Hand-over after the visit to a drain survey contractor

They film small sewers, many of them relined, and want a small steerable inspection crawler on a tether, with a camera that pans and rotates, and a lamp. We would build 150 a year.

**Where it works.** Round pipes of 150 to 300 mm bore, wet, gritty and often slimy, at 0 to 40 °C. It must stay dry under 10 m of water (IP68). It is lowered by rope through a manhole, so its length with the tether plugged in may be 650 mm at most, and its mass 12 kg at most.

**What it does.** It drives at 20 m/min and pulls 50 N of tether drag, in slime too. The camera must look at any point of the wall, back into side branches at 120 degrees or more from straight ahead, and all round a joint within 10 seconds. The operator wants enough light to read cracks in a 300 mm pipe, and a view backwards when reversing. A crew in the street must find the crawler with their 512 Hz locator.

**What it connects to.** They keep their reel: 200 m of 6.5 mm tether with aramid strands, breaking at 4.4 kN, with two supply cores of 1.5 mm², a data pair and a video pair. The crawler's end must hold until the tether breaks. The reel gives 48 V and 5 A at most; steady draw should be about 90 W.

**Service.** A crew must be able to change a damaged camera head beside the van with hand tools.

**Cost.** Works cost of 6,000 euros without the reel, and no more than 10,000 euros for tooling.

**Who makes it.** An instrument maker with its own sheet-metal, machining, electronics and assembly departments. Outside firms offer casting, forging, extrusion, plastic and rubber moulding, printing, gear cutting, heat treatment, grinding and plating.

**Design reasoning**

**What a 150 mm pipe leaves**

The smallest bore sets the cross-section. Wheels of 80 mm, with treads ending 35.6 mm from the centre plane, stand on the curve 75 − √(75² − 35.6²) = 9 mm above the invert. A lamp whose top is 125.5 mm above the tyre line then keeps 11 mm from the wall at its rounded corners.

Four wheels would be cheaper, but end axles 190 mm apart leave a long belly only 9 mm above the tyre line. A third axle between them supports it. All six wheels are driven, and the two sides run at different speeds to steer.

**Weight is grip**

At 9 kg the crawler presses down with 88 N. The curve wedges the tyres, so grip is 88 × 0.7 / 0.88 = 70 N in the smallest pipe and 64 N in the largest, if friction is 0.7. The body holds about 0.38 litre of metal. In aluminium it would be 2.2 kg lighter, and grip in a 300 mm pipe would fall to 48 N, below the drag. So the body is brass, milled from a block and nickel plated. The wheel hubs are stainless steel, also for weight.

**Two motors in one line**

Side by side, two 22 mm motors would move each wheel out by 11 mm. The crawler would climb 7 mm up the curve and leave 4 mm at the lamp. I lay them back to back in a central channel instead. Each turns an end axle through a bought 15:30 bevel pair. Their length gives the 95 mm axle pitch.

Two short chains a side would need two rows on the middle axle. One row of five 38-tooth gears, module 1.25, needs a face of only 5.5 mm and no tensioner.

Drag asks for 50 N × 0.04 m = 2.0 N m, or 1.0 N m a side. A motor gives 1.3 × 2 = 2.6 N m before losses; I rate the side at 2.4 N m, with 4.5 N m as peak. At that peak a tooth carries 4.5 / 0.02375 = 190 N, about 72 MPa at its root. The gears are 42CrMo4, hobbed and then hardened.

Each axle runs in two 6801 bearings, one in the body and one in the side cover. In a round pipe the tread bears at its outer edge, only 6 mm outside the outer bearing's middle, because the cover's boss reaches into the hub. The axles are stainless 420, which can be hardened where the seals run.

**A head that turns without end**

Endless rotation about the pipe's line, with a swing axis across it, reaches the whole wall. A slip ring carries the wires through the rotate axis. A second 12.5 mm capsule, 19 mm long, would not fit between the fork arm's inner face at 24 mm and the cap's crown at 40 mm. Swing needs no endless turn, so there the camera's flat cable lies as a three-turn clock spring. Software stops the swing at 135 degrees each way, and a pin at 140.

If the crawler's weight lands on the head at the swing axis, the neck bearing sees 88 N × 85 mm = 7.5 N m, or 9.9 N m with the ballast that slime calls for. One crossed roller bearing, 8 mm wide, takes this: 116 N + 2 × 9.9 N m / 0.028 m = 820 N, against a rating of 3.1 kN. A spaced pair of ball bearings would lengthen an already long nose.

- **Rotate:** about 1 kg lying 10 mm off the axis needs 0.1 N m, plus seal drag still to be measured. The motor gives 0.28 × 44/17 = 0.72 N m before losses, rated at 0.6.
- **Swing:** the ball, about 0.4 kg, needs 0.04 N m at the same offset, plus seal drag. The motor gives 0.13 × 48/17 = 0.37 N m, rated at 0.3.

Knocks would otherwise reach the small gearheads, so a disc spring makes each final gear a slip clutch, set to 1.2 and 0.65 N m. A Hall switch and the camera's gravity sensor check the angles behind the clutches.

**Holding the tether**

A clamp on 20 mm of jacket would load it with 4,400 / (π × 6.5 × 20) = 11 MPa of shear, too much for a jacket. The aramid is therefore folded back over a steel cone, which the pull draws into a 1:5 taper in the plug. The socket's thinnest ring has 130 mm², so it sees 34 MPa.

**Dry at 10 metres**

Body and head each hold 1 bar of nitrogen, and pressure sensors show a leak. At full depth the water balances it; at the surface the gas wins, and after a leak the water does. The drive and neck shafts therefore have an X-ring that seals both ways, behind a lip seal against grit. One bar inside pushes the lid with about 750 N, or 75 N on each of its ten M3 screws.

**Power, light and leads**

The two cores have 4.7 ohms over 200 m. At 73 W of load they pass 1.87 A and leave 39 V, enough for 36 V motors. Peak current is 3.3 A.

Four LEDs in the face follow the camera's view; a fixed twin lamp lights the pipe ahead. A bought rear camera and a 512 Hz sonde cover reversing and locating. The control board loses 2.8 W. A gap pad of 12.6 K/W leads it to the lid, at a rise of 35 K if the pad takes it all.

The head camera draws 0.125 A through the slip ring. A resettable fuse of 0.25 A would hold only 0.13 A in the hot head, so an electronic fuse on the head board guards this lead. It limits at 0.3 A, hot or cold, and the flat cable's plug may carry 0.5 A.

**Cut metal, one mould**

At 150 a year and 10,000 euros for tools, a cast body makes no sense: its six bearing seats, four pin holes and three end bores would still need milling. Most other housings, the covers and the lamp are 6061 aluminium, milled or turned and mostly anodised. The thin fork arms are stainless steel. The camera carrier, stop plate and lifting bail are laser cut. Only the tyre, 900 a year, gets a mould; it is cured on its hub. To save set-ups, both sides share one cover and one motor mount, and both fork arms one cap. Motors, bevel pairs, bearings, seals and cameras are bought.

**Putting it together and taking it apart**

On each side the idler pins go in first, then the bevel gear and axles. Each motor, on its mount, drops into the channel and slides 5.5 mm into mesh against a pin; one M6 screw holds it. Gears, side covers, boards and lid follow. A motor comes out from above with the side covers on.

The head plugs into the nose. Two cone-point screws draw it home, and gas-tight inserts keep each half's charge when they part.

**Check against the brief**

- 150 to 300 mm bore: met in straight pipe, with 11 mm at the lamp in the smallest.
- Length: met, 572 of 650 mm with the plug's boot and the head at its worst angle.
- Mass: 9 kg by estimate, 11.8 kg with the ballast for slime; to be weighed.
- 20 m/min: met, 80 rpm × π × 0.08 m.
- 50 N: met at a friction of 0.7. Missed in slime, where 0.42 gives 38 to 42 N. Before release, ballast must bring the weight to 50 × 0.97 / 0.42 = 116 N, or 11.8 kg; the model still lacks this ballast, room for the extra 2.8 kg has still to be found, and only 0.2 kg then remains below the limit. A friction under 0.41 would use that up, so the pull must be measured in slime.
- View: met at 120 degrees, where the line of sight passes the fork by 20 mm and the lamp by 32 mm, and 360 / 53 = 6.8 s of the allowed 10 for a full turn. Looking up at that angle, the lamp covers what lies more than about 22 degrees behind the picture's middle. The swing reaches 135 degrees each way, but there the fork, and upward also the lamp, hide part of the picture.
- Supply: met, 90 W steady and 3.3 of 5 A at peak.
- Rear view and 512 Hz: fitted; range to be tested.
- Tether strength, 10 m of water, light and 0 to 40 °C: to be tested.
- Lowering by rope: the bail is laid out for 232 N, twice the ballasted weight. Above someone in a manhole, strap, screws and lid must carry four times that weight, 4 × 116 = 464 N, without breaking. With the hook slid to a corner, a 14 × 2 mm strap would then see 232 N × 12.1 mm / 9.3 mm³, about 300 MPa, and could bend. So the strap is 3 mm thick and sees 232 N × 12.7 mm / 21 mm³ = 140 MPa; 304 steel yields only above 200. At 464 N it would see 280 MPa and could bend, but 304 breaks only above 500. Strap, screws and lid must be tested at 464 N before release.
- Head change: met, two screws and a hex key.
- Cost: not costed. Shared pieces, stock motors and a single mould serve it, but the 6,000 euros a crawler and the 10,000 for tooling must be checked against quotes before release.

Known weak spots come from the long, rigid nose. At its worst angle the head clears the invert by 16 mm in a 150 mm pipe but only 11 mm in a 300 mm one, and meets a high step before the wheels do. If the front wheels dropped 10 mm, the crawler would tip about its middle axle and the swing axis would dip 10 × 293/95 = 31 mm, so the head touches down first. A tight 45 degree bend in 150 mm pipe is not passed. There is no lift, so in large pipes the camera looks from low down. All this stays open: we must ask the contractor whether his sewers have such steps and bends, and whether the low view will do. Steps would call for a skid under the neck, tight bends for a shorter nose, and a higher view for a lift.

design.py (build123d, millimetres) builds the pieces and their assembly, and ends with product, the parts list, where each made piece names the folder of its shop programs. Its other words: bodies: what moves as one, the first standing still; joins: how the copies of a body hold; joints: a tree, each at 0 in the pose drawn; couples: gears, screws, belts and cables; rolls: how it runs on the floor; cables: drawn only; order: each copy with the way it comes from, and how far; show: about six seconds of the product at work; along: threaded on before the wire is fixed; yearly: how many are made in a year; spec: the ratings, loads, sizes and flows of such a product; drives: what moves each axis; tools: tool points with their payload. Part 1 of 4:

FILE: design.py
"""Tethered sewer crawler: six-wheel tractor, pan-and-rotate ball camera and twin lamp. It drives toward -y."""
import math
from functools import cache

from build123d import *


# ---------------------------------------------------------------- layout
AXIS_Z = 48  # rotate axis above the floor; the swing axis crosses it at y = 0
WHEEL_D = 80
AXLE_Z = WHEEL_D / 2
AXLE_PITCH = 95  # three axles a side
MID_Y = 293  # middle axle
ROLL, SWING = 1.5, -7
SWING_RANGE, SWING_STOP = 135, 140  # each way from straight ahead

# ---------------------------------------------------------------- threads, seals and fits
PITCH = {1.6: 0.35, 2: 0.4, 2.5: 0.45, 3: 0.5, 4: 0.7, 5: 0.8, 6: 1}
CLEAR = {1.6: 1.8, 2: 2.4, 2.5: 2.9, 3: 3.4, 4: 4.5, 5: 5.5, 6: 6.6}
CAP_HEAD = {1.6: (3, 1.5), 2: (3.8, 1.5), 2.5: (4.5, 2), 3: (5.5, 2.5), 4: (7, 3), 6: (10, 5)}  # ISO 4762: head, key
SINK = 0.1  # countersunk heads lie this far under the face
CORD, GROOVE_W, GROOVE_H = 1.5, 2, 1.15  # every O-ring has this cord and groove
LEAD = 0.4  # lead-in chamfer
PRESS = 0.04  # interference of made press fits
DOWEL_PRESS = 0.01  # holes that grip an m6 dowel are reamed this much under size
PLAY = 0.04  # clearance of pilots, taken off the shaft
SEAT_6800, SEAT_6801 = 18.99, 20.99  # M7 seats of the outer rings
SLIDING_6801 = 21  # H7, where the inner ring is the pressed one
SEAL_LEAD = math.tan(math.radians(30))  # slope of every cone that a seal is pushed over
INSERT_RIB = (5, 1, 1.8)  # a round rib keys each contact insert in its shell: diameter, height, length

# ---------------------------------------------------------------- ball: z looks out of the lens, y is the swing axis
FACE_R, HEAD_D, HEAD_H = 41, 72, 47  # sphere of the face plate, width, height over the flats
FACE_Z, SPLIT_Z = 37, 16  # front flat; joint of face plate and shell
RIM_Z = math.sqrt(FACE_R**2 - (HEAD_D / 2) ** 2)
FLAT_D = 2 * math.sqrt(FACE_R**2 - FACE_Z**2)
LENS_D, RING_D, WINDOW_D, WINDOW_T, WINDOW_Z = 23, 33, 30, 2, 33.5
WINDOW_SEAL = 25  # bore of the O-ring under the window
RING_PITCH, RING_RELIEF = 0.75, 1.3  # the window ring screws in, M33
LED_AT = [(x, y) for y in (14.5, -14.5) for x in (-17.5, 17.5)]
LED_POCKET, LED_BORE, LED_GLASS_Z, LED_GLASS_T = 10.1, 8.5, 28.5, 1.5
LED_BEVEL, LED_BEVEL_ANGLE = 0.8, 30  # the mouth of each pocket is bevelled all round, this far under the sphere
FACE_SCREWS = [(x, y) for y in (21, -21) for x in (-26, 26)]
NOTCH_Z, NOTCH_R = 21, 3  # open counterbores at the corners
FACE_ROOM, FACE_ROOM_Z = (44, 38, 4.5), 24.5  # room for the LED board: width, height, corner
FACE_SEAL = (FACE_ROOM[0] + 4, FACE_ROOM[1] + 4, FACE_ROOM[2] + 2)  # middle line of the O-ring
FACE_PINS, FACE_PIN_DEEP = [(-30, 0), (30, 0)], (3.5, 5)  # dowels; depth in plate and shell
BOARD_T = 1.6
LED_BOARD, LED_BOARD_SCREWS = (43, 37, 4), [(-18, 0), (18, 0)]
SHELL_Z, SHELL_BACK = 9, -25  # centre of the shell's round back, and its flat
CARRIER_ROOM, CARRIER_Z = (44, 31, 5.5), 8
CAMERA_ROOM, CAMERA_ROOM_Z = (30, 31, 5.5), -18
CARRIER, CARRIER_T = (43.4, 30.4, 5.2), 2
CARRIER_SCREWS = [(-18.7, 0), (18.7, 0)]
CAMERA_SCREWS = [(x, y) for y in (7.5, -7.5) for x in (-11.5, 11.5)]
CAMERA_BLOCK, BARREL_D, BARREL_Z = (28, 20, 22), 22, 32.5
HUB_SEAT_D, HUB_SEAT_Y = 22, 20.5  # recess in each flat for the arm's hub
KEY_FLANGE_D, KEY_FLANGE_Y, KEY_FLATS = 17, 19, 13  # two flats on the wire trunnion's flange clock it, and the stops, to the lens
KEY_FLANGE_SLOT = (KEY_FLATS + PLAY, KEY_FLANGE_D + 0.5, 3)

# ---------------------------------------------------------------- fork: z is the swing axis, y points back
ARM_R, ARM_Z, BAND_Z = 29, 24, 26.5  # half width; inner face; joint of arm and cap
CAP_R, CAP_TOP, CAP_EDGE = 42, 40, 3  # sphere of the caps; their crown; radius of their rear edge
FORK_THROAT, FORK_END = 42, 68  # front and back of the fork's base
BASE_W, CHEEK_Z, CHEEK_CHAMFER = 63, 27.5, 2
DECK_R, DECK_END, DECK_CORNER, DECK_Z = 18.7, 63.6, 6.1, 29.1  # raised deck of the arm, which pilots the cap
CAP_ROOM, CAP_SEAL = 0.1, 1.9  # the cap's pocket and its O-ring, outside the deck
CAP_ROOM_Z, CAP_CROWN_R, CAP_CROWN_Z = 33.6, 11, 37
CAP_SCREWS = [(s * x, y) for x, y in ((19.3, -16), (25, 12), (25, 37), (25, 61)) for s in (-1, 1)]
CAP_SEAT_D, CAP_SEAT_Z = 5.2, 30.1
ARM_SCREWS = [(x, y) for y in (51, 58.5) for x in (-14.5, 14.5)]
ARM_HUB_D, ARM_HUB_Z, TRUNNION_BEARING_Z = 21, 21, 24.1
GLAND_D, GLAND_SHIM = 14.5, 0.3  # the trunnion's O-ring lies under a shim that the bearing holds down
GLAND_Z = TRUNNION_BEARING_Z - GLAND_SHIM
ARM_BORE = [(SEAT_6800 + 2 * LEAD, DECK_Z), (SEAT_6800, DECK_Z - LEAD), (SEAT_6800, GLAND_Z), (GLAND_D, GLAND_Z),
            (GLAND_D, GLAND_Z - GROOVE_W), (12.3, GLAND_Z - GROOVE_W), (12.3, ARM_HUB_Z)]  # 6800 bearing, gland, lip
ARM_PIN_FLOOR = ARM_Z + 1  # the holes of the idler's pin and the stop pin are blind
# Under the lower cap the lug of a plate on the trunnion meets the stop pin, and its magnet passes the home switch.
STOP_R, STOP_PIN_D, STOP_HUB_R, STOP_LUG_R = 12.5, 3, 8, 14.5
STOP_SHIM, STOP_T, STOP_FLATS, HOME_MAGNET, HOME_MAGNET_Y = 0.5, 1.5, 8.6, (3, 1.5), 11.4
STOP_Z = DECK_Z + STOP_SHIM
STOP_LUG = 180 - SWING_STOP - math.degrees(math.asin(STOP_PIN_D / 2 / STOP_R))  # half the lug's angle
HOME_SWITCH, HOME_SWITCH_Y, HOME_SCREW = (13, 8, 3), 19.2, (-3.8, 19.8)
TRUNNION_FLOAT = 0.4  # the lower bearing stands clear of its trunnion's shoulder; its nut sets the end play
LEAD_WAY = 10  # in the lower arm; it passes the slip ring's plugs
LEAD_PLUG, LEAD_PLUG_AT = (9, 12, 3.2), (-6, 37)  # joins the camera's flat cable to the slip ring's lead under the lower cap
# The flat cable, 3.5 wide, turns with the trunnion, leaves it through the slot of a spool and lies on edge round that as a clock spring.
# Its 162 mm can lie in 2.4 to 3.8 turns between cap and drum; from stop to stop they go from 2.6 to 3.4.
FLAT_CABLE_T, COIL_TURNS, COIL_R = 0.15, 3, (6.9, 10.3)
SPOOL_D, SPOOL_FLANGE_Z, SPOOL_DRUM_D, SPOOL_DRUM_Z = 24, 32, 13, 33.1  # the spool is also the trunnion's nut; its flange passes over the stop pin
SPOOL_SLOT, SPOOL_SLOTS, TRUNNION_SLOT = 1.5, 5, 3  # wherever the spool stops, one of its slots lies over a mouth of the trunnion's
BASE_ROOM, BASE_SEAL = (21, 17, 5.5), (40, 21, 5)  # motor well and the O-ring round it
BASE_Y = (FORK_THROAT + FORK_END) / 2
HEAD_VALVE_Y, HEAD_VALVE_ROOM, HEAD_VALVE_DEEP = 53, 19, 12  # fill and relief valve lie sunk in the sides of the base
HEAD_MODULE, PINION_TEETH, IDLER_TEETH, SWING_TEETH, ROTATE_TEETH = 0.6, 17, 56, 48, 44
HEAD_BACKLASH, HEAD_FACE = 0.06, 3.4
SWING_IDLER_Y = HEAD_MODULE * (SWING_TEETH + IDLER_TEETH) / 2
SWING_MOTOR_Y = SWING_IDLER_Y + HEAD_MODULE * (IDLER_TEETH + PINION_TEETH) / 2
SWING_GEAR_Z = DECK_Z + 0.5
SWING_MOTOR_Z, SWING_MOTOR_WEB = 25.8, 1.5
SWING_MOTOR_ROOM, SWING_MOTOR_WELL, SWING_MOTOR_BOSS = (14, 12, 2), 3.3, 4  # its seat, the wells of its screws, its pilot
SWING_MOTOR_SCREWS = [(-4.5, 0), (4.5, 0)]  # N20 gearbox face
SWING_SOCKET = (7.3, SWING_MOTOR_Y, -5.5)  # mouth of the socket on the motor's tail
CLUTCH_Z = SWING_GEAR_Z + HEAD_FACE
# Both head gears are slip clutches: a nut presses a disc spring (outside, bore, thickness, free height) down to its set height.
SWING_SPRING, SWING_SPRING_SET = (20, 10.2, 0.8, 1.35), 1.2  # 330 N, slips at 0.65 N m
ROTATE_SPRING, ROTATE_SPRING_SET = (25, 12.2, 0.7, 1.6), 1.3  # 410 N, slips at 1.2 N m
TRUNNION_Z, TRUNNION_END = CARRIER_ROOM[1] / 2, 36.6
# The hub of each head pinion runs in a bearing of its own, and its D bore floats on the motor's shaft.
PINION_BUSH, PINION_BORE = (5, 7, 5), 3.04  # rotate: wrapped bush, bore, outside and length; 25 MPa at the clutch's slip
BRIDGE, BRIDGE_Y, BRIDGE_FOOT, BRIDGE_SCREWS = (25, 9, 2), 0.5, 2, [(-10, 1.6), (10, 1.6)]  # swing: a brass bridge over the pinion, from the motor's axis
BRIDGE_W, BRIDGE_SPAN, BRIDGE_Z, BRIDGE_TOP = 15.6, 12.2, CLUTCH_Z + 0.2, CAP_CROWN_Z - 0.3
SHAFT_FLAT = 0.5  # depth of the flat on every motor's shaft, and in its pinion's bore

NECK_D, NECK_BORE = 58, 53
CAN_MOUTH_D, CAN_MOUTH_END = 54.2, 83  # wider than the free O-ring, so that the screw holes pass it untouched
NECK_PILOT, FLANGE_D, FLANGE_END, BASE_SEAL_BORE = 16, 42, 71.5, 20
FLANGE_SCREWS = [(x, y) for y in (7, -7) for x in (-16, 16)]
NECK_FRONT, CAN_FRONT, NECK_SEAL_Z, NECK_BEARING_Z, CARRIER_FRONT = 68.7, 75, 72, 81, 90.7  # behind the bearing, its seat centres the drive carrier
NECK_JOURNAL_D = 20.01  # the bearing is pressed on
NECK_TRACK_D, NECK_TRACK_END = 24, 79.8  # hardened and plunge ground
NECK_SEAL = (NECK_TRACK_D, 32, 4)  # its lip faces the water and keeps grit from the X-ring
NECK_X_RING, NECK_X_RING_Z = (2.62, 28.7, 3), 76.8  # holds the pressure either way: cord, and its groove's diameter and width
SEAL_LAND = 0.4  # the walls of an X-ring's groove are this much wider than the shaft
WIRE_WAY, ROTOR_D, ROTOR_SLEEVE = 8, 5, (5, 3)  # a sleeve is bonded on the slip ring's rotor: length, and the slit that passes its wires and the gas
ROTOR_SLOT, ROTOR_LUG_R, ROTOR_PLAY = (2.5, 2.4), 4.8, 0.2  # its lug floats in a slot in the shaft's end: width and depth
CLAMP_GAP = 0.2  # the drive carrier and the collar gear bear on the bearing's rings, not beside them
BEARING_END, NECK_END = NECK_BEARING_Z + 8, CARRIER_FRONT - CLAMP_GAP
COLLAR_Z, COLLAR_FACE_Z, COLLAR_END, SHAFT_END, COLLAR_BORE = BEARING_END, 90.7, 94.5, 98.8, 12
ROTOR_Z, ROTOR_LUG_Z = SHAFT_END - ROTOR_SLEEVE[0], ROTOR_SLEEVE[0] - ROTOR_SLOT[1] + 2 * ROTOR_PLAY
ROTOR_SLEEVE_D, ROTOR_SLEEVE_BORE = WIRE_WAY - 3 * ROTOR_PLAY, ROTOR_D + 0.1
CAN_SCREW_Z, CAN_SEAL_Z = 79, 86
DRIVE_SCREW_R, STANDOFF_R = 21.5, 20.5
DRIVE_SCREWS = [(sx * DRIVE_SCREW_R / math.sqrt(2), sy * DRIVE_SCREW_R / math.sqrt(2)) for sx in (-1, 1) for sy in (-1, 1)]
HEAD_STANDOFFS = [(-STANDOFF_R, 0), (STANDOFF_R, 0), (0, -STANDOFF_R)]
DRIVE_FLOOR, DRIVE_END, PINION_SLOT, PINION_BUSH_Z, PINION_BUSH_FLOOR = 100.3, 102.8, 17.4, COLLAR_END + 0.3, 100.5
ROTATE_SCREW_WELL, ROTATE_SCREW_Z, GAS_HOLE_D, GAS_HOLE = 4.4, PINION_BUSH_Z + 2, 3.4, (0, -10)
ROTATE_MOTOR_Y = HEAD_MODULE * (ROTATE_TEETH + PINION_TEETH) / 2
ROTATE_MOTOR_SCREWS, ROTATE_MOTOR_BOSS = [(-6.25, ROTATE_MOTOR_Y), (6.25, ROTATE_MOTOR_Y)], 6
SLIP_RING_SCREWS, SLIP_RING_BOSS = [(-9.5, 0), (9.5, 0)], 10
ROTATE_PINION_Z = COLLAR_FACE_Z + 0.4
HEAD_BOARD_Z, HEAD_BOARD_D, HEAD_BOARD_NOTCH = DRIVE_END + 30, 51, (18, 8)  # notch: width, and its floor above the axis
CAN_FLOOR, BODY_FRONT, SPIGOT_END = 145.3, 152, 172
SPIGOT_COLLAR_D, SPIGOT_COLLAR_END = 34, 159  # the lock screws enter on this diameter, which the free O-rings don't touch
# Each O-ring has a step of its own, so both seal only 2 mm before home. They push 1.5 ml of air into 2.2 ml round the inserts: 0.7 bar, 50 N.
SPIGOT_STEPS, STEP_GAP = [(32, 162.4, 164.4), (30, 167.8, 170)], 0.2  # diameter, O-ring and end
AIR_ROOM_D, AIR_ROOM_DEEP = 19.6, 3  # inside of that ring of air, and its depth in the socket's floor
LOCK_Z, LOCK_DRAW, LOCK_DIMPLE, CLOCK_PIN = 156, 0.2, (5, 1.5, 3), (0, 21)  # cone points draw the head home by offset dimples: mouth, drill, depth
CLOCK_PIN_DEEP = 5.5  # blind, so that no water passes the spigot's seals
INSERT_D, INSERT_TAIL = 16, 13  # both inserts are gas-tight: head and body each keep their own charge

BODY_HALF, BODY_BOTTOM, BODY_TOP = 24.5, -31, 35
BODY_NOSE, BODY_TAIL = BODY_FRONT - MID_Y, 130
KEEL, NOSE_LOW, TAIL_LOW = 116, -11, -20.5
FLANK = [(BODY_NOSE, BODY_TOP), (BODY_NOSE, NOSE_LOW), (-KEEL, BODY_BOTTOM), (KEEL, BODY_BOTTOM), (BODY_TAIL, TAIL_LOW), (BODY_TAIL, BODY_TOP)]
SOCKET_Z = AXIS_Z - AXLE_Z
CHANNEL, CHANNEL_Z = (23, 231, 7.5), -17  # for the motors
BAY, BAY_Z = (28, 231, 7.5), 16.8  # for the boards
SOCKET_DEEP, INSERT_SHOULDER = 20.3, 24
TETHER_D, TETHER_Z, TETHER_SEAL, REAR_CAMERA_Z = 6.5, -4, 23, 23
REAR_CAMERA_D, REAR_SEAL_DEEP, REAR_SCREW_DEEP, REAR_FLAT_R = 16, 10, 4, 7.2  # a plain seat
LID_SCREWS = [(x, 57 * k) for k in range(-2, 3) for x in (-19.5, 19.5)]
BRACKET_SCREWS = [(-10, BODY_NOSE + 9), (10, BODY_NOSE + 9)]

# ---------------------------------------------------------------- a side: x runs to the driven axle, y is up, z points outward
AXLES = (-AXLE_PITCH, 0, AXLE_PITCH)
IDLERS = (-AXLE_PITCH / 2, AXLE_PITCH / 2)
GEAR_MODULE, GEAR_TEETH, GEAR_BACKLASH = 1.25, 38, 0.1
GEAR_TIP = GEAR_MODULE * (GEAR_TEETH + 2)
GEAR_Z, GEAR_FACE, GEAR_ROOM_Z = 18.5, 5.5, 17.5
SEAL_LINE_R, SEAL_LINE_FILLET, GEAR_ROOM_IN = 27.8, 6, 2.2  # the cover's O-ring, and the gear pocket inside it
INNER_BEARING_Z, OUTER_BEARING_Z, END_FLOAT = 12.5, 27, 0.2
JOURNAL_D, AXLE_D = 12.01, 11.98  # the inner bearing is pressed on; gear and outer bearing slide on
AXLE_X_RING, AXLE_X_RING_Z = (1.78, 15.1, 2), 33  # holds the pressure either way: cord, and its groove's diameter and width
AXLE_SEAL, AXLE_SEAL_Z = (12, 18, 3), 35.8  # its lip faces the water and keeps grit from the X-ring; grease lies between them
COVER, COVER_Z, BOSS_D, BOSS_Z = (251, 61, 14.5), 28, 27, AXLE_SEAL_Z + AXLE_SEAL[2]  # its corners lie inside the tyres
COVER_SCREWS = [((k + 0.5) * AXLE_PITCH / 2, y) for k in range(-2, 2) for y in (-24, 24)] + [(s * (AXLE_PITCH + 23), y) for s in (-1, 1) for y in (-23, 23)]
BEARING_SEAT = [(SLIDING_6801 + 2 * LEAD, GEAR_ROOM_Z), (SLIDING_6801, GEAR_ROOM_Z - LEAD), (SLIDING_6801, INNER_BEARING_Z), (18.2, INNER_BEARING_Z), (18.2, 9)]
OUTER_BEARING_END, BEARING_RELIEF = OUTER_BEARING_Z + 5, 0.2
IDLER_PIN_Z, IDLER_PIN_END, IDLER_PIN_L = 12.5, 26.8, 14
IDLER_PIN_D, IDLER_PIN_FOOT = 7.96, 8.02  # e7 in the bush, whose fitted bore is 8 H7; the foot is pressed in
BUSH_L, BUSH_ROOM_D = 8, 13
BUSH_ROOM_Z = BODY_HALF - BUSH_L - END_FLOAT
GEAR_END, GEAR_KEYWAY = OUTER_BEARING_Z - END_FLOAT, (8, 4, 0.5)  # keyway: reach from the axis, width, corner
KEY_Z, HEX_AF, AXLE_END, AXLE_THREAD = 22.8, 8, 45, 10.2
CONE_Z, AXLE_TIP_D = BOSS_Z + 0.4, 9.2  # this cone leads the seals on, and centres and seats the wheel
HEX_Z = CONE_Z + (AXLE_D - AXLE_TIP_D) / 2 / SEAL_LEAD
BEVEL_TEETH, BEVEL_PINION_TEETH, BEVEL_FACE, BEVEL_Z = 30, 15, 5, 5.5  # module 1
BEVEL_HEX, BEVEL_HEX_D, CLIP_SEAT_D, DRIVEN_END = 10, 11.4, 9, 3.2  # the bevel gear's hexagon, over flats and corners; the stub for its clip
HEX_PLAY, BEVEL_HEX_PLAY = 0.1, 0.15  # off the axle's flats, in the wheel and in the bevel gear
PINION_HUB_D, PINION_SHOULDER = 10.01, 16.2  # a 6800 bearing on the pinion's hub takes the tooth force; its distance from the axle
MOTOR_X, MOTOR_D, MOTOR_L, MOTOR_BOSS = AXLE_PITCH - 24, 22, 68, 12
MOTOR_SCREWS, MOTOR_SCREW_ROOM = [(u, v) for u in (-6, 6) for v in (-6, 6)], 5.2
MOUNT_WEB, MOUNT_L, MOUNT_GAP, MOUNT_HALF = 2.5, 16, 22.6, CHANNEL[0] / 2 - 0.1
MOUNT_NOSE = AXLE_PITCH - PINION_SHOULDER
MOUNT_FOOT_END, MOUNT_FOOT_EDGE, MOUNT_SCREW = 95.5, 2.8, (90.5, -4.3)  # one screw, reached from above, holds the mount on the channel's floor
MOUNT_PIN_X, MOUNT_PIN_DEEP, MOUNT_SLIDE = 60, 6.5, 5.5  # the mount slides into mesh until its slot stops on this pin
BOARD_SCREW_X, BOARD_SCREW_Z, BOARD_BOSS_D, BOARD_BOSS_H = 66, 7, 6.5, 1.5  # the drive board touches the mount only on two bosses, where it has no copper
BOARD_W, DRIVE_BOARD_X, CONTROL_BOARD_L, STANDOFF_L = 26, (20, 92), 160, 8

# ---------------------------------------------------------------- wheel: z points outward from its inner face
WHEEL_Z, TREAD_W, TREAD_BLOCKS = 29, 6.6, 24
TREAD_POCKET, TREAD_POCKET_DRAFT = (5.2, 4.8, 3), (12, 4)  # between the tread's blocks: along the tread, across it, deep; draft of its ends and its sides
SHOULDER = [(67, TREAD_W), (65, 9.6), (56, 9.6), (54, 13), (48, 15.4)]  # two steps down to the sidewall
# A row of round-cornered blocks stands on each step: width, and the diameter and z of the outer and inner edge of their sloping tops.
BLOCK_ROWS, BLOCK_CORNER = [(6.6, (76.4, 7.4), (64, 9.9)), (5.2, (64, 12.6), (47, 16))], 2
HUB_DISC_D, SIDEWALL_Z, HUB_DISC_Z = 34, 16.3, 17.3
WHEEL_CAP_D, WHEEL_CAP_Z, WHEEL_CAP_T = 15.5, 16.3, 3.2
HUB_RIM = [(68, 0), (68, 4.4), (59, 4.4), (57, 7.2), (50, 7.2), (48, 11.6), (HUB_DISC_D, 14.2)]  # the face that the tyre is bonded to

# ---------------------------------------------------------------- lamp: z looks forward from the joint of housing and bezel, y is up
LAMP_Y, LAMP_Z = 86, AXIS_Z + 59
LAMP_W, LAMP_H, LAMP_TOP_R, LAMP_BOTTOM_R = 68.4, 37, 13, 7
BEZEL_T, BEZEL_EDGE, LAMP_DEEP, LAMP_EDGE = 4, 1, 30, 3
LAMP_AT, LAMP_OPENING = [(-15.75, 0), (15.75, 0)], 27
LAMP_SCREWS = [(0, 13.2), (-29, -13), (29, -13)]
LAMP_GLASS_D, LAMP_GLASS_T, LAMP_BORE, REFLECTOR_L = 30.5, 2, 26.5, 15
LAMP_FLOOR = -LAMP_GLASS_T - 0.3 - REFLECTOR_L - BOARD_T  # the reflector stands clear of the glass
LAMP_WELL = [(LAMP_GLASS_D + 0.2, 0), (LAMP_GLASS_D + 0.2, -LAMP_GLASS_T - GROOVE_H), (LAMP_BORE, -LAMP_GLASS_T - GROOVE_H), (LAMP_BORE, LAMP_FLOOR)]
LAMP_BOARD_D, LAMP_BOARD_SCREWS = 26, [(0, -9.5), (0, 9.5)]
REFLECTOR_BOWL, REFLECTOR_RINGS = ((7, 2), (24.4, REFLECTOR_L)), 8  # a parabola from throat to mouth: diameter and height over the board
REFLECTOR_DIMPLES, DIMPLE_DEEP = 48, 0.03  # in each ring; their depth is this share of the radius
CAPSULE_D, CAPSULE_L, CAPSULE_TIP = 6.4, 12.5, (2.6, 1.4)
CAPSULE_FOOT, CAPSULE_FOOT_H, CAPSULE_TURN = (11, 7.4, 2.6), 4, -38  # its oblong holder lies aslant in the reflector's throat
LAMP_FOOT_SCREWS = [(-5.5, -24.5), (5.5, -24.5)]  # x and z
GLAND_THREAD, GLAND_HOLE = 9, 17  # depths
BRACKET_W, BRACKET_SHOULDER, BRACKET_BEVEL = 44, 10, 2.5  # the foot: width, height, and height of its bevels; the origin is on the body's front top edge
BRACKET_L, BRACKET_FOOT, BRACKET_RELIEF = 72, 18, 3.5
BRACKET_ARM_W, BRACKET_ROOT_R, BRACKET_PAD = 22, 8, 18  # a narrow arm runs over the neck to a pad under the lamp
BRACKET_H = LAMP_Z - LAMP_H / 2 - AXLE_Z - BODY_TOP
BRACKET_SEAT, LAMP_FOOT_SEAT = 5, 8  # heights at which its screws bear
EDGE_SLOPE = math.tan(math.radians(30))  # of the bevels of bracket and lid

# ---------------------------------------------------------------- lid and what it carries: origin on the body's top
LID, LID_T, LID_SEAT, LID_BEVEL = (46, 244, 3), 11, 3.5, 6.5
LID_SEAL = (BAY[0] + 4, BAY[1] + 4, BAY[2] + 2)
LID_ROOMS, LID_ROOM_H = [((BAY[0], 60, BAY[2]), 52), ((BAY[0], 40, BAY[2]), -50)], 3  # size and middle: over the tall parts, and for the brake resistor
BRAKE_RESISTOR, BRAKE_SCREW_Y = (10.4, 16, 3.2), -58  # TO-220
GAP_PAD, GAP_PAD_Y = (12, 9, 8), 14  # leads the control board's heat into the lid, which squeezes it by 15%
LAMP_SOCKET_Y, VALVE_Y, RELIEF_Y = -103, 91, 108
BAIL_Y, BAIL_SPAN, BAIL_W, BAIL_T, BAIL_R, BAIL_ANGLE = -50, 72, 14, 3, 3, 60
BAIL_FOOT, BAIL_TOP, BAIL_H = 15, 28, 19  # flat foot, flat top and height to its middle line
BAIL_SCREWS = [(0, BAIL_Y - BAIL_SPAN / 2), (0, BAIL_Y + BAIL_SPAN / 2)]
SONDE_Y, SONDE_LEAD, SONDE_SEAL = 38, 5, 8
SONDE_SCREWS = [(0, SONDE_Y - 36), (0, SONDE_Y + 36)]

# ---------------------------------------------------------------- the boards' sockets: x, y, side (1 on top), kind, and the way the mouth looks
SOCKET_KINDS = {"PH": (4.4, 2.8), "GH": (2.5, 2.1), "PicoBlade": (2.6, 1.7), "GH upright": (0, 4.1), "SH upright": (0, 4.3)}  # mouth: ahead of the middle, and over the board
CONTROL_SOCKETS = {"tether": (74.8, 0, 1, "PH", 0), "rear camera": (76.5, -8.5, -1, "GH", 0), "head": (-76.5, 0, 1, "GH", 180),
                   "left drive": (-7, 0, -1, "PH", 180), "right drive": (7, 0, -1, "PH", 0),
                   "lamp": (-10, 8.5, 1, "GH", 180), "sonde": (-41, -8.5, 1, "GH", 0), "brake": (47, 0.6, 1, "PicoBlade", 180)}  # far from their parts, so that the lid can lie beside the body
DRIVE_SOCKETS = {"control": (86.6, 0, 1, "PH", 180), "motor": (25.2, 0, -1, "PH", 180)}
HEAD_SOCKETS = {"body": (-1, 0.5, 1, "GH", 180), "slip ring": (0, 1.5, -1, "GH upright", 90), "motor": (15.6, 7.7, 1, "GH", 90)}
LED_SOCKET = (0, -15, -1, "SH upright", -90)
LAMP_PADS = [(11.6, 1.3), (11.6, -1.3)]  # over the gland's hole

# ---------------------------------------------------------------- turned sections: (diameter, z) and, at a corner, its chamfer
WINDOW_RING = [(WINDOW_D + 0.2, WINDOW_Z), (RING_D, WINDOW_Z, 0.3), (RING_D, FACE_Z), (LENS_D, FACE_Z),
               (LENS_D, WINDOW_Z + WINDOW_T), (WINDOW_D + 0.2, WINDOW_Z + WINDOW_T)]


def trunnion_section(foot, shoulder, journal):
    return [(6, TRUNNION_Z, LEAD), *foot, (12, HUB_SEAT_Y), (12, shoulder, 0.3), (journal, shoulder), (journal, TRUNNION_END, LEAD), (6, TRUNNION_END, LEAD)]


def tip(teeth):
    return HEAD_MODULE * (teeth + 2)


def pinion_section(journal, end):
    """Thrust face, teeth and journal."""
    return [(2, -0.45), (5.5, -0.45), (5.5, 0), (tip(PINION_TEETH), 0), (tip(PINION_TEETH), HEAD_FACE), (journal, HEAD_FACE), (journal, end, 0.3), (2, end)]


def seal_cone(wide, narrow, z):
    """Corners of the cone that leads an O-ring into a bore, toward -z."""
    return [(wide, z), (narrow, z - (wide - narrow) / 2 / SEAL_LEAD)]


def seal_groove(d, z):
    """Corners of an O-ring groove in a spigot of diameter d, toward +z."""
    floor = round(d - 2 * GROOVE_H, 1)
    return [(d - PLAY, z - GROOVE_W / 2), (floor, z - GROOVE_W / 2), (floor, z + GROOVE_W / 2), (d - PLAY, z + GROOVE_W / 2)]


def x_ring_groove(shaft_d, ring, z):
    """Corners of an X-ring's groove in a bore, toward -z."""
    return [(shaft_d + SEAL_LAND, z + ring[2]), (ring[1], z + ring[2]), (ring[1], z), (shaft_d + SEAL_LAND, z)]


DRIVE_TRUNNION = trunnion_section([(10 + PRESS, TRUNNION_Z, LEAD), (10 + PRESS, HUB_SEAT_Y)], TRUNNION_BEARING_Z, 10)
WIRE_TRUNNION = trunnion_section([(10 - PLAY / 2, TRUNNION_Z, LEAD), (10 - PLAY / 2, KEY_FLANGE_Y), (KEY_FLANGE_D, KEY_FLANGE_Y), (KEY_FLANGE_D, HUB_SEAT_Y)],
                                 TRUNNION_BEARING_Z - TRUNNION_FLOAT, 10 - PLAY / 2)
SPOOL_Z = STOP_Z + STOP_T
LEAD_SPOOL = [(10, SPOOL_Z), (2 * STOP_HUB_R, SPOOL_Z), (2 * STOP_HUB_R, SPOOL_FLANGE_Z), (SPOOL_D, SPOOL_FLANGE_Z), (SPOOL_D, SPOOL_DRUM_Z, 0.3),
              (SPOOL_DRUM_D, SPOOL_DRUM_Z), (SPOOL_DRUM_D, TRUNNION_END, 0.3), (10, TRUNNION_END)]
SWING_GEAR = [(10.05, -0.5), (15, -0.5), (15, 0), (tip(SWING_TEETH), 0), (tip(SWING_TEETH), HEAD_FACE), (10.05, HEAD_FACE)]
SWING_IDLER = [(4.03, -0.45), (8, -0.45), (8, 0), (tip(IDLER_TEETH), 0), (tip(IDLER_TEETH), HEAD_FACE), (8, HEAD_FACE), (8, 7.3, 0.3), (4.03, 7.3)]
HEAD_PINION = pinion_section(PINION_BUSH[0] - PLAY / 2, PINION_BUSH_Z + PINION_BUSH[2] - ROTATE_PINION_Z)  # f7 in its bush
SWING_PINION = pinion_section(PINION_BUSH[0] - 0.03, BRIDGE_TOP - SWING_GEAR_Z)
COLLAR_GEAR = [(COLLAR_BORE, COLLAR_Z), (23, COLLAR_Z), (23, COLLAR_FACE_Z), (tip(ROTATE_TEETH), COLLAR_FACE_Z), (tip(ROTATE_TEETH), COLLAR_END), (COLLAR_BORE, COLLAR_END)]
NECK_SHAFT = [(WIRE_WAY, FORK_END - 3.5, LEAD), (NECK_PILOT - PLAY, FORK_END - 3.5, LEAD), (NECK_PILOT - PLAY, FORK_END), (FLANGE_D, FORK_END), (FLANGE_D, FLANGE_END, 0.3),
              (NECK_TRACK_D, FLANGE_END), (NECK_TRACK_D, NECK_TRACK_END), (NECK_TRACK_D - 2 * SEAL_LEAD * (NECK_BEARING_Z - NECK_TRACK_END), NECK_BEARING_Z),
              (NECK_JOURNAL_D, NECK_BEARING_Z), (NECK_JOURNAL_D, BEARING_END - CLAMP_GAP, LEAD),
              (COLLAR_BORE - PLAY, BEARING_END - CLAMP_GAP), (COLLAR_BORE - PLAY, SHAFT_END, 0.5), (WIRE_WAY, SHAFT_END, 0.3)]
NECK_HOUSING = [(FLANGE_D + 1.5, NECK_FRONT), (NECK_D, NECK_FRONT, 1), (NECK_D, CAN_FRONT, 0.3), (CAN_MOUTH_D - PLAY, CAN_FRONT), (CAN_MOUTH_D - PLAY, CAN_MOUTH_END - 0.5, 0.3),
                (NECK_BORE - PLAY, CAN_MOUTH_END - 0.5), *seal_groove(NECK_BORE, CAN_SEAL_Z), (NECK_BORE - PLAY, NECK_END, 0.6), (36, NECK_END, LEAD), (36, NECK_BEARING_Z),
                (30, NECK_BEARING_Z), (30, NECK_BEARING_Z - CLAMP_GAP), (NECK_TRACK_D + SEAL_LAND, NECK_BEARING_Z - CLAMP_GAP), *x_ring_groove(NECK_TRACK_D, NECK_X_RING, NECK_X_RING_Z),
                (NECK_TRACK_D + SEAL_LAND, NECK_SEAL_Z + NECK_SEAL[2]), (NECK_SEAL[1], NECK_SEAL_Z + NECK_SEAL[2]), (NECK_SEAL[1], NECK_SEAL_Z, LEAD), (FLANGE_D + 1.5, NECK_SEAL_Z)]
DRIVE_CARRIER = [(30, BEARING_END), (36 - PLAY, BEARING_END, 0.3), (36 - PLAY, CARRIER_FRONT), (52, CARRIER_FRONT), (52, DRIVE_END, LEAD),
                 (SLIP_RING_BOSS, DRIVE_END), (SLIP_RING_BOSS, DRIVE_FLOOR), (26, DRIVE_FLOOR), (26, PINION_BUSH_Z), (30, PINION_BUSH_Z)]
SPIGOT_RISERS = [(SPIGOT_COLLAR_D, SPIGOT_COLLAR_END), SPIGOT_STEPS[0][::2]]  # from what diameter each step starts, and where
COUPLING_CAN = [(CAN_MOUTH_D, CAN_FRONT, 0.3), (NECK_D, CAN_FRONT, 0.3), (NECK_D, BODY_FRONT, 1.5), (SPIGOT_COLLAR_D - PLAY, BODY_FRONT), (SPIGOT_COLLAR_D - PLAY, SPIGOT_COLLAR_END, LEAD),
                *(p for (_, start), (d, seal, end) in zip(SPIGOT_RISERS, SPIGOT_STEPS) for p in ((d - PLAY, start), *seal_groove(d, seal), (d - PLAY, end, 0.3))),
                (AIR_ROOM_D, SPIGOT_STEPS[-1][2]), (AIR_ROOM_D, SPIGOT_END), (INSERT_D, SPIGOT_END, LEAD), (INSERT_D, SPIGOT_END - 10), (12, SPIGOT_END - 10), (12, CAN_FLOOR), (NECK_BORE, CAN_FLOOR),
                (NECK_BORE, CAN_MOUTH_END + (CAN_MOUTH_D - NECK_BORE) / 2 / SEAL_LEAD), (CAN_MOUTH_D, CAN_MOUTH_END)]
SOCKET_CONES = [(wide, d, BODY_FRONT - start - STEP_GAP) for (wide, start), (d, _, _) in zip(SPIGOT_RISERS, SPIGOT_STEPS)]
CAMERA_SOCKET = [(SPIGOT_COLLAR_D + 2 * LEAD, 0), (SPIGOT_COLLAR_D, -LEAD), *(p for cone in SOCKET_CONES for p in seal_cone(*cone)), (SPIGOT_STEPS[-1][0], -SOCKET_DEEP),
                 (INSERT_D, -SOCKET_DEEP), (INSERT_D, -INSERT_SHOULDER), (INSERT_TAIL, -INSERT_SHOULDER), (INSERT_TAIL, -28)]  # 34, 32 and 30 H8
REAR_GROOVE_D, REAR_GROOVE_Z = REAR_CAMERA_D + 2 * GROOVE_H, -REAR_SEAL_DEEP - GROOVE_W / 2
COVER_BORE = [(AXLE_SEAL[1] + 2 * LEAD, BOSS_Z), (AXLE_SEAL[1], BOSS_Z - LEAD), (AXLE_SEAL[1], AXLE_SEAL_Z), (12 + SEAL_LAND, AXLE_SEAL_Z), *x_ring_groove(12, AXLE_X_RING, AXLE_X_RING_Z),
              (12 + SEAL_LAND, OUTER_BEARING_END + BEARING_RELIEF), (18.2, OUTER_BEARING_END + BEARING_RELIEF), (18.2, OUTER_BEARING_END), (SEAT_6801, OUTER_BEARING_END),
              (SEAT_6801, BODY_HALF + LEAD), (SEAT_6801 + 2 * LEAD, BODY_HALF)]  # lip seal, X-ring, 6801
AXLE_OUTER = [(JOURNAL_D, GEAR_ROOM_Z), (15, GEAR_ROOM_Z), (15, GEAR_Z), (AXLE_D, GEAR_Z), (AXLE_D, CONE_Z), (AXLE_TIP_D, HEX_Z), (AXLE_TIP_D, AXLE_END, 1), (0, AXLE_END)]
AXLE = [(0, INNER_BEARING_Z), (JOURNAL_D, INNER_BEARING_Z, LEAD), *AXLE_OUTER]
DRIVEN_AXLE = [(0, DRIVEN_END), (CLIP_SEAT_D, DRIVEN_END, LEAD), (CLIP_SEAT_D, BEVEL_Z - 0.95), (7, BEVEL_Z - 0.95), (7, BEVEL_Z), (BEVEL_HEX_D, BEVEL_Z, 1),
               (BEVEL_HEX_D, INNER_BEARING_Z), (JOURNAL_D, INNER_BEARING_Z + 0.3), *AXLE_OUTER]  # groove for a DIN 6799 7 clip
IDLER_PIN = [(0, IDLER_PIN_Z), (IDLER_PIN_FOOT, IDLER_PIN_Z, LEAD), (IDLER_PIN_FOOT, BUSH_ROOM_Z), (IDLER_PIN_D, BUSH_ROOM_Z),
             (IDLER_PIN_D, IDLER_PIN_Z + IDLER_PIN_L, LEAD), (0, IDLER_PIN_Z + IDLER_PIN_L)]
AXLE_GEAR = [(12, GEAR_Z, 0.3), (GEAR_TIP, GEAR_Z), (GEAR_TIP, GEAR_Z + GEAR_FACE), (20, GEAR_Z + GEAR_FACE, 0.5), (20, GEAR_END - 0.8), (17.6, GEAR_END), (12, GEAR_END)]
IDLER_GEAR = [(12, GEAR_Z), (GEAR_TIP, GEAR_Z), (GEAR_TIP, GEAR_Z + GEAR_FACE), (12, GEAR_Z + GEAR_FACE, LEAD)]
HUB_CONE_END = CONE_Z + (AXLE_D - HEX_AF) / 2 / SEAL_LEAD - WHEEL_Z  # the cone runs on into the hexagon as its lead-in
WHEEL_HUB = [(BOSS_D + 2, 0), *HUB_RIM, (HUB_DISC_D, HUB_DISC_Z, 0.5), (WHEEL_CAP_D + 0.1, HUB_DISC_Z), (WHEEL_CAP_D + 0.1, WHEEL_CAP_Z),
             (HEX_AF, WHEEL_CAP_Z), (HEX_AF, HUB_CONE_END), (AXLE_D, CONE_Z - WHEEL_Z), (BOSS_D + 2, CONE_Z - WHEEL_Z)]
WHEEL_CAP = [(CLEAR[5], 0), (WHEEL_CAP_D, 0, 0.3), (WHEEL_CAP_D, WHEEL_CAP_T, 0.3), (2.24 * 5 + 2 * SINK, WHEEL_CAP_T), (CLEAR[5], WHEEL_CAP_T - (2.24 * 5 + 2 * SINK - CLEAR[5]) / 2)]
TYRE = [(WHEEL_D, 0), (WHEEL_D, TREAD_W), *SHOULDER, (HUB_DISC_D + 3, SIDEWALL_Z), (HUB_DISC_D, SIDEWALL_Z), (HUB_DISC_D, TREAD_W)]
# The key runs in a wider mouth than the O-rings seal in. The live plug has the sockets; the pins stand 14.5 deep in the crawler's shell.
# Each O-ring has a step of its own; in the last 2 mm they push 0.5 ml of air into 0.6 ml round the nose of the socket's insert.
PLUG_NOSE_D, PLUG_WAIST_D, PLUG_MOUTH_D, PLUG_THREAD, PLUG_INSERT_D = 18, 19.5, 20.5, 27, 12
PLUG_FLOOR, PLUG_FACE, PLUG_WAIST, PLUG_STEP, PLUG_MOUTH, PLUG_COLLAR, PLUG_END = 3, 6, 11.6, 16.7, 24, 27, 51
PLUG_SEALS = [(PLUG_NOSE_D, 8.8), (PLUG_WAIST_D, 14.3)]
PLUG_NOSE, PLUG_INSERT_END, SOCKET_BACK, SOCKET_SHOULDER = PLUG_FACE + 0.3, 16.3, -12, 1
# The aramid is folded back over a steel cone, which its pull draws into the barrel's 1:5 taper: at 4.4 kN, 45 MPa on the yarn and 150 in the cone.
TAPER_D, TAPER_Z, TAPER, CABLE_WAY, ANCHOR_Z = 11, 24, 5, 8, (25, 26, 37)  # the cone's head, shoulder and tip
RESIN_HOLE_D, RESIN_HOLE_Z = 2, (18.8, 22.7)  # resin is injected at one hole until it wells out of the other
JACKET_SEAL, JACKET_SEAL_Z, JACKET_SEAL_SET = (11, 5, 7), 40, 4.2  # the gland's ring: outside, free length and bore; set, it closes to 6 on the jacket
GLAND_SCREW_D, GLAND_SCREW_DEEP, GLAND_SCREW_FLATS = 12, 8.3, 14  # M12 x 1
GLAND_SCREW_TIP, GLAND_SCREW_NECK, GLAND_SCREW_END = JACKET_SEAL_Z + JACKET_SEAL_SET, PLUG_END - 1.6, PLUG_END + 3
TETHER_SOCKET = [(PLUG_INSERT_D, SOCKET_BACK, LEAD), (20, SOCKET_BACK, 1), (20, -2.5), (17.6, -2.5), (17.6, 0), (32, 0), (32, 5, 0.5), (24.6, 5), (24.6, 7.5), (PLUG_THREAD, 7.5),
                 (PLUG_THREAD, PLUG_MOUTH, 1), (PLUG_MOUTH_D, PLUG_MOUTH, 0.6), *seal_cone(PLUG_MOUTH_D, PLUG_WAIST_D, PLUG_STEP), *seal_cone(PLUG_WAIST_D, PLUG_NOSE_D, PLUG_WAIST),
                 (PLUG_NOSE_D, PLUG_FLOOR), (10, PLUG_FLOOR), (10, SOCKET_SHOULDER), (PLUG_INSERT_D, SOCKET_SHOULDER)]  # M20 x 1.5 in the body, M27 x 1.5 for the nut
PLUG_BARREL = [(PLUG_INSERT_D, PLUG_NOSE), (PLUG_NOSE_D - PLAY, PLUG_NOSE, 0.6), *seal_groove(*PLUG_SEALS[0]), (PLUG_NOSE_D - PLAY, PLUG_WAIST + STEP_GAP),
               (PLUG_WAIST_D - PLAY, PLUG_WAIST + STEP_GAP, 0.3), *seal_groove(*PLUG_SEALS[1]), (PLUG_WAIST_D - PLAY, PLUG_STEP + STEP_GAP),
               (PLUG_MOUTH_D - PLAY, PLUG_STEP + STEP_GAP, 0.3), (PLUG_MOUTH_D - PLAY, PLUG_MOUTH), (24.8, PLUG_MOUTH), (24.8, PLUG_COLLAR), (18, PLUG_COLLAR), (18, PLUG_END, 0.5),
               (GLAND_SCREW_D, PLUG_END), (GLAND_SCREW_D, PLUG_END - GLAND_SCREW_DEEP), (JACKET_SEAL[0], PLUG_END - GLAND_SCREW_DEEP), (JACKET_SEAL[0], JACKET_SEAL_Z), (CABLE_WAY, JACKET_SEAL_Z),
               (CABLE_WAY, TAPER_Z + TAPER * (TAPER_D - CABLE_WAY)), (TAPER_D, TAPER_Z), (TAPER_D, PLUG_INSERT_END), (PLUG_INSERT_D, PLUG_INSERT_END)]

ANCHOR_SEAT = [(TAPER_D - (z - TAPER_Z) / TAPER, z) for z in ANCHOR_Z[1:]]  # the layer of yarn between cone and taper is left out
ANCHOR_CONE = [(TETHER_D + 0.1, ANCHOR_Z[0], 0.6), (ANCHOR_SEAT[0][0], ANCHOR_Z[0], 0.6), *ANCHOR_SEAT, (TETHER_D + 0.1, ANCHOR_Z[2])]
GLAND_SCREW = [(TETHER_D + 0.3, GLAND_SCREW_TIP), (GLAND_SCREW_D, GLAND_SCREW_TIP, 0.6), (GLAND_SCREW_D, GLAND_SCREW_NECK), (10.4, GLAND_SCREW_NECK), (10.4, PLUG_END), (17, PLUG_END),
               (17, GLAND_SCREW_END), (TETHER_D + 0.3, GLAND_SCREW_END, 0.8)]
POTTING = [(TETHER_D, PLUG_INSERT_END), (TAPER_D - PLAY, PLUG_INSERT_END), (TAPER_D - PLAY, TAPER_Z), (ANCHOR_SEAT[0][0], ANCHOR_Z[0]), (TETHER_D, ANCHOR_Z[0])]  # seals the solder cups
PLUG_NUT_Z = PLUG_MOUTH - 10, PLUG_COLLAR + 4
PLUG_NUT = [(PLUG_THREAD, PLUG_NUT_Z[0]), (33, PLUG_NUT_Z[0], 1), (33, PLUG_NUT_Z[1], 1.5), (18.3, PLUG_NUT_Z[1]), (18.3, PLUG_COLLAR), (PLUG_THREAD, PLUG_COLLAR)]
SOCKET_FLATS, NUT_FLUTES = 30, 8  # spanner flats and finger flutes
PLUG_KEY_Z, KEY_SLOT_W, KEY_SLOT_Z = 20.7, 3.1, 17.4  # the key finds its slot before the contacts meet


# ================================================================ sketches and cutters
def corners(points):
    """A turned section as (radius, z) corners, its chamfers cut."""
    plain, out = [Vector(p[0] / 2, p[1]) for p in points], []
    for i, p in enumerate(points):
        around = (plain[i - 1], plain[(i + 1) % len(plain)]) if len(p) > 2 else ()
        out += [plain[i] + (q - plain[i]).normalized() * p[2] for q in around] or [plain[i]]
    return [(round(v.X, 4), round(v.Y, 4)) for v in out]


def half_section(points):
    with BuildSketch(Plane.XZ) as section:
        with BuildLine():
            Polyline(*corners(points), close=True)
        make_face()
    return section.sketch


def turned(points):
    with BuildPart() as solid:
        revolve(half_section(points), axis=Axis.Z)
    return solid.part


def stepped(points):
    """The room of a stepped bore."""
    return turned([(0, points[0][1]), *points, (0, points[-1][1])])


def plain_hole(d, depth):
    return stepped([(d, 0), (d, -depth)])


def drill_depth(d, depth, pitch=None):
    """Full-diameter depth of the tap drill under a thread of that depth."""
    return depth + 1.5 * (pitch or PITCH[d]) + 0.1


def tapped_hole(d, depth):
    core, full = d - PITCH[d], drill_depth(d, depth)
    return turned([(0, 0), (d, 0), (d, -depth), (core, -depth), (core, -full), (0, -full - core / 2 / math.tan(math.radians(70)))])


def sunk_hole(d, depth):
    """Clearance hole and countersink for an ISO 10642 screw."""
    rim = 2.24 * d + 2 * SINK
    return stepped([(rim, 0), (CLEAR[d], (CLEAR[d] - rim) / 2), (CLEAR[d], -depth)])


def facing(origin, z_dir, x_dir=None):
    return Plane(origin=origin, x_dir=x_dir or ((0, 1, 0) if z_dir[0] else (1, 0, 0)), z_dir=z_dir).location


def level(points, z, down=False):
    """Hole places on a plane at z, entered from above or from below."""
    return [facing((x, y, z), (0, 0, -1 if down else 1)) for x, y in points]


def slab(size, z, grow=0, at=(0, 0)):
    """Rectangle with round corners (width, height, radius), offset by grow."""
    with BuildSketch(Plane.XY.offset(z)) as outline:
        with Locations(at):
            RectangleRounded(size[0] + 2 * grow, size[1] + 2 * grow, size[2] + grow)
    return outline.sketch


def arm_outline(r, end, corner, z):
    """Round at the swing axis, straight back to end."""
    with BuildSketch(Plane.XY.offset(z)) as outline:
        with BuildLine():
            FilletPolyline((-r, 0), (-r, end), (r, end), (r, 0), radius=corner)
            ThreePointArc((r, 0), (0, -r), (-r, 0))
        make_face()
    return outline.sketch


def deck_outline(z, grow=0):
    return arm_outline(DECK_R + grow, DECK_END + grow, DECK_CORNER + grow, z)


def gear_train_outline(z, grow=0):
    """A line that hugs the five gears of a side."""
    with BuildSketch(Plane.XY.offset(z)) as outline:
        with Locations(*[(x, 0) for x in AXLES + IDLERS]):
            Circle(SEAL_LINE_R + grow)
        fillet([v for v in outline.vertices() if 5 < abs(v.Y) < SEAL_LINE_R / 1.5], SEAL_LINE_FILLET - grow)
    return outline.sketch


def lamp_outline(z):
    with BuildSketch(Plane.XY.offset(z)) as outline:
        Rectangle(LAMP_W, LAMP_H)
        fillet(outline.vertices().group_by(Axis.Y)[-1], LAMP_TOP_R)
        fillet(outline.vertices().group_by(Axis.Y)[0], LAMP_BOTTOM_R)
    return outline.sketch


def groove(outline):
    """An O-ring groove along a line that is given as a function of its offset."""
    return outline(GROOVE_W / 2) - outline(-GROOVE_W / 2)


def polar(r, angle):
    return r * math.cos(angle), r * math.sin(angle)


def flank_angle(module, teeth, backlash, r):
    """Half the angle of a 20 degree involute tooth at radius r."""
    pressure, pitch_r = math.radians(20), module * teeth / 2
    roll = math.acos(min(1, pitch_r * math.cos(pressure) / r))
    return (math.pi * module / 2 - backlash) / (2 * pitch_r) + math.tan(pressure) - pressure - math.tan(roll) + roll


def gear_outline(module, teeth, backlash, z):
    """Involute teeth, the first on +x."""
    pitch_r = module * teeth / 2
    top, root = pitch_r + module, pitch_r - 1.25 * module
    low = max(pitch_r * math.cos(math.radians(20)), root + 0.3 * module)
    flank = [(r, flank_angle(module, teeth, backlash, r)) for r in (low, (2 * low + top) / 3, top)]
    foot, step = flank[0][1] + 0.12 * module / root, 2 * math.pi / teeth
    with BuildSketch(Plane.XY.offset(z)) as outline:
        with BuildLine():
            for a in (k * step for k in range(teeth)):
                Line(polar(root, a - foot), polar(low, a - flank[0][1]))
                ThreePointArc(*[polar(r, a - half) for r, half in flank])
                ThreePointArc(polar(top, a - flank[2][1]), polar(top, a), polar(top, a + flank[2][1]))
                ThreePointArc(*[polar(r, a + half) for r, half in flank[::-1]])
                Line(polar(low, a + flank[0][1]), polar(root, a + foot))
                Line(polar(root, a + foot), polar(root, a + step - foot))
        make_face()
    return outline.sketch


def spur_blank(section, module, teeth, backlash):
    """A turned blank with its teeth cut."""
    low, high = min(p[1] for p in section), max(p[1] for p in section)
    with BuildPart() as gear:
        extrude(gear_outline(module, teeth, backlash, low), amount=high - low, dir=(0, 0, 1))
        add(turned([(p[0] + 1, *p[1:]) if p[0] > module * teeth else p for p in section]), mode=Mode.INTERSECT)
    return gear.part


def shaft_keyway(shaft_d, z, length, width, depth):
    """Room of a DIN 6885 A key on the +x side of a shaft along z."""
    with BuildPart() as room:
        with BuildSketch(Plane.YZ.offset(shaft_d / 2 - depth)):
            with Locations((0, z)):
                SlotOverall(length, width, rotation=90)
        extrude(amount=depth)
    return room.part


def hub_keyway(width, to, low, high):
    with BuildPart() as room:
        with Locations((0, 0, low)):
            Box(to, width, high - low, align=(Align.MIN, Align.CENTER, Align.MIN))
    return room.part


def hexagon(across, low, high):
    with BuildPart() as prism:
        with BuildSketch(Plane.XY.offset(low)):
            RegularPolygon(across / 2, 6, major_radius=False)
        extrude(amount=high - low)
    return prism.part


def hexagon_flats(across, low, high):
    """What is milled off a shaft to leave a hexagon."""
    with BuildPart() as chips:
        with BuildSketch(Plane.XY.offset(low)):
            Circle(across)
            RegularPolygon(across / 2, 6, major_radius=False, mode=Mode.SUBTRACT)
        extrude(amount=high - low)
    return chips.part


def rib_centre(insert_d):
    return insert_d / 2 + INSERT_RIB[1] - INSERT_RIB[0] / 2


def insert_rib(insert_d, z, toward, play=0):
    """The rib on the +x side of an insert, or its notch; it runs from z toward +z (1) or -z (-1)."""
    with BuildPart() as rib:
        with BuildSketch(Plane.XY.offset(z)):
            with Locations((rib_centre(insert_d), 0)):
                Circle((INSERT_RIB[0] - play) / 2)
        extrude(amount=toward * (INSERT_RIB[2] - 5 * play))
    return rib.part


def d_bore(d, low, high):
    """Room of a motor's shaft, its flat toward +y."""
    with BuildPart() as room:
        with BuildSketch(Plane.XY.offset(low)):
            Circle(d / 2)
            with Locations((0, d / 2 - SHAFT_FLAT)):
                Rectangle(d, d, align=(Align.CENTER, Align.MIN), mode=Mode.SUBTRACT)
        extrude(amount=high - low)
    return room.part


UP, DOWN = (0, 0, 1), (0, 0, -1)
STAND = Align.CENTER, Align.CENTER, Align.MIN
HANG = Align.CENTER, Align.CENTER, Align.MAX
BODY_SIDES = [facing((0, 0, 0), (s, 0, 0), (0, s, 0)) for s in (-1, 1)]  # left and right, each the other turned half round


# ================================================================ ball
def led_rim():
    """Middle height of the slanting edge where an LED pocket meets its bevel, and its rise toward the lens."""
    high, low = (math.sqrt(FACE_R**2 - (math.hypot(*LED_AT[0]) + s * LED_POCKET / 2) ** 2) for s in (-1, 1))
    return (high + low) / 2 - LED_BEVEL, (high - low) / 2


def led_bevel():
    """Cutter for that bevel; x points away from the lens."""
    middle, rise = led_rim()
    with BuildPart() as cutter:
        for out in (-0.2, 1):
            r = LED_POCKET / 2 + out
            with BuildSketch(Plane(origin=(0, 0, middle + out / math.tan(math.radians(LED_BEVEL_ANGLE))), x_dir=(r, 0, -rise), z_dir=(rise, 0, r))):
                Ellipse(math.hypot(r, rise), r)
        loft(ruled=True)
    return cutter.part


def make_face_plate():
    with BuildPart() as plate:
        with BuildSketch(Plane.XZ):
            with BuildLine():
                Polyline((FLAT_D / 2, FACE_Z), (RING_D / 2, FACE_Z), (RING_D / 2, WINDOW_Z), (LENS_D / 2, WINDOW_Z), (LENS_D / 2, SPLIT_Z), (HEAD_D / 2, SPLIT_Z), (HEAD_D / 2, RIM_Z))
                RadiusArc((HEAD_D / 2, RIM_Z), (FLAT_D / 2, FACE_Z), -FACE_R)
            make_face()
        revolve(axis=Axis.Z)
        Box(2 * HEAD_D, HEAD_H, 3 * FACE_Z, mode=Mode.INTERSECT)
        with BuildSketch(Plane.XY.offset(NOTCH_Z)):
            with Locations(*[(x + math.copysign(10 - NOTCH_R, x), y + math.copysign(10 - NOTCH_R, y)) for x, y in FACE_SCREWS]):
                RectangleRounded(20, 20, NOTCH_R)
        extrude(amount=FACE_Z, mode=Mode.SUBTRACT)
        with Locations(*LED_AT):
            add(stepped([(LED_POCKET, FACE_Z), (LED_POCKET, LED_GLASS_Z), (LED_BORE, LED_GLASS_Z), (LED_BORE, SPLIT_Z)]), mode=Mode.SUBTRACT)
        with Locations(*[Pos(x, y) * Rot(0, 0, math.degrees(math.atan2(y, x))) for x, y in LED_AT]):
            add(led_bevel(), mode=Mode.SUBTRACT)
        with Locations(*level(FACE_SCREWS, NOTCH_Z)):
            add(plain_hole(CLEAR[3], NOTCH_Z - SPLIT_Z), mode=Mode.SUBTRACT)
        add(ring_groove(WINDOW_SEAL, WINDOW_Z), mode=Mode.SUBTRACT)
        extrude(slab(FACE_ROOM, SPLIT_Z), amount=FACE_ROOM_Z - SPLIT_Z, dir=UP, mode=Mode.SUBTRACT)
        extrude(groove(lambda g: slab(FACE_SEAL, SPLIT_Z, g)), amount=GROOVE_H, dir=UP, mode=Mode.SUBTRACT)
        with Locations(*level(LED_BOARD_SCREWS, FACE_ROOM_Z, down=True)):
            add(tapped_hole(2, 5), mode=Mode.SUBTRACT)
        with Locations(*level(FACE_PINS, SPLIT_Z, down=True)):
            add(plain_hole(3.1, FACE_PIN_DEEP[0]), mode=Mode.SUBTRACT)
    return plate.part


def ring_groove(bore, z):
    """Face groove under z for a round O-ring."""
    inner = bore + CORD - GROOVE_W
    return turned([(inner, z), (inner + 2 * GROOVE_W, z), (inner + 2 * GROOVE_W, z - GROOVE_H), (inner, z - GROOVE_H)])


def make_window_ring():
    return turned(WINDOW_RING)


SHELL_FLAT_R = math.sqrt((HEAD_D / 2) ** 2 - (SHELL_Z - SHELL_BACK) ** 2)
TRUNNION_SEAT = [(HUB_SEAT_D, HEAD_H / 2), (HUB_SEAT_D, HUB_SEAT_Y), (10.6, HUB_SEAT_Y), (10, HUB_SEAT_Y - 0.3), (10, 0)]
SHELL_FLATS = [facing((0, 0, 0), (0, s, 0)) for s in (1, -1)]
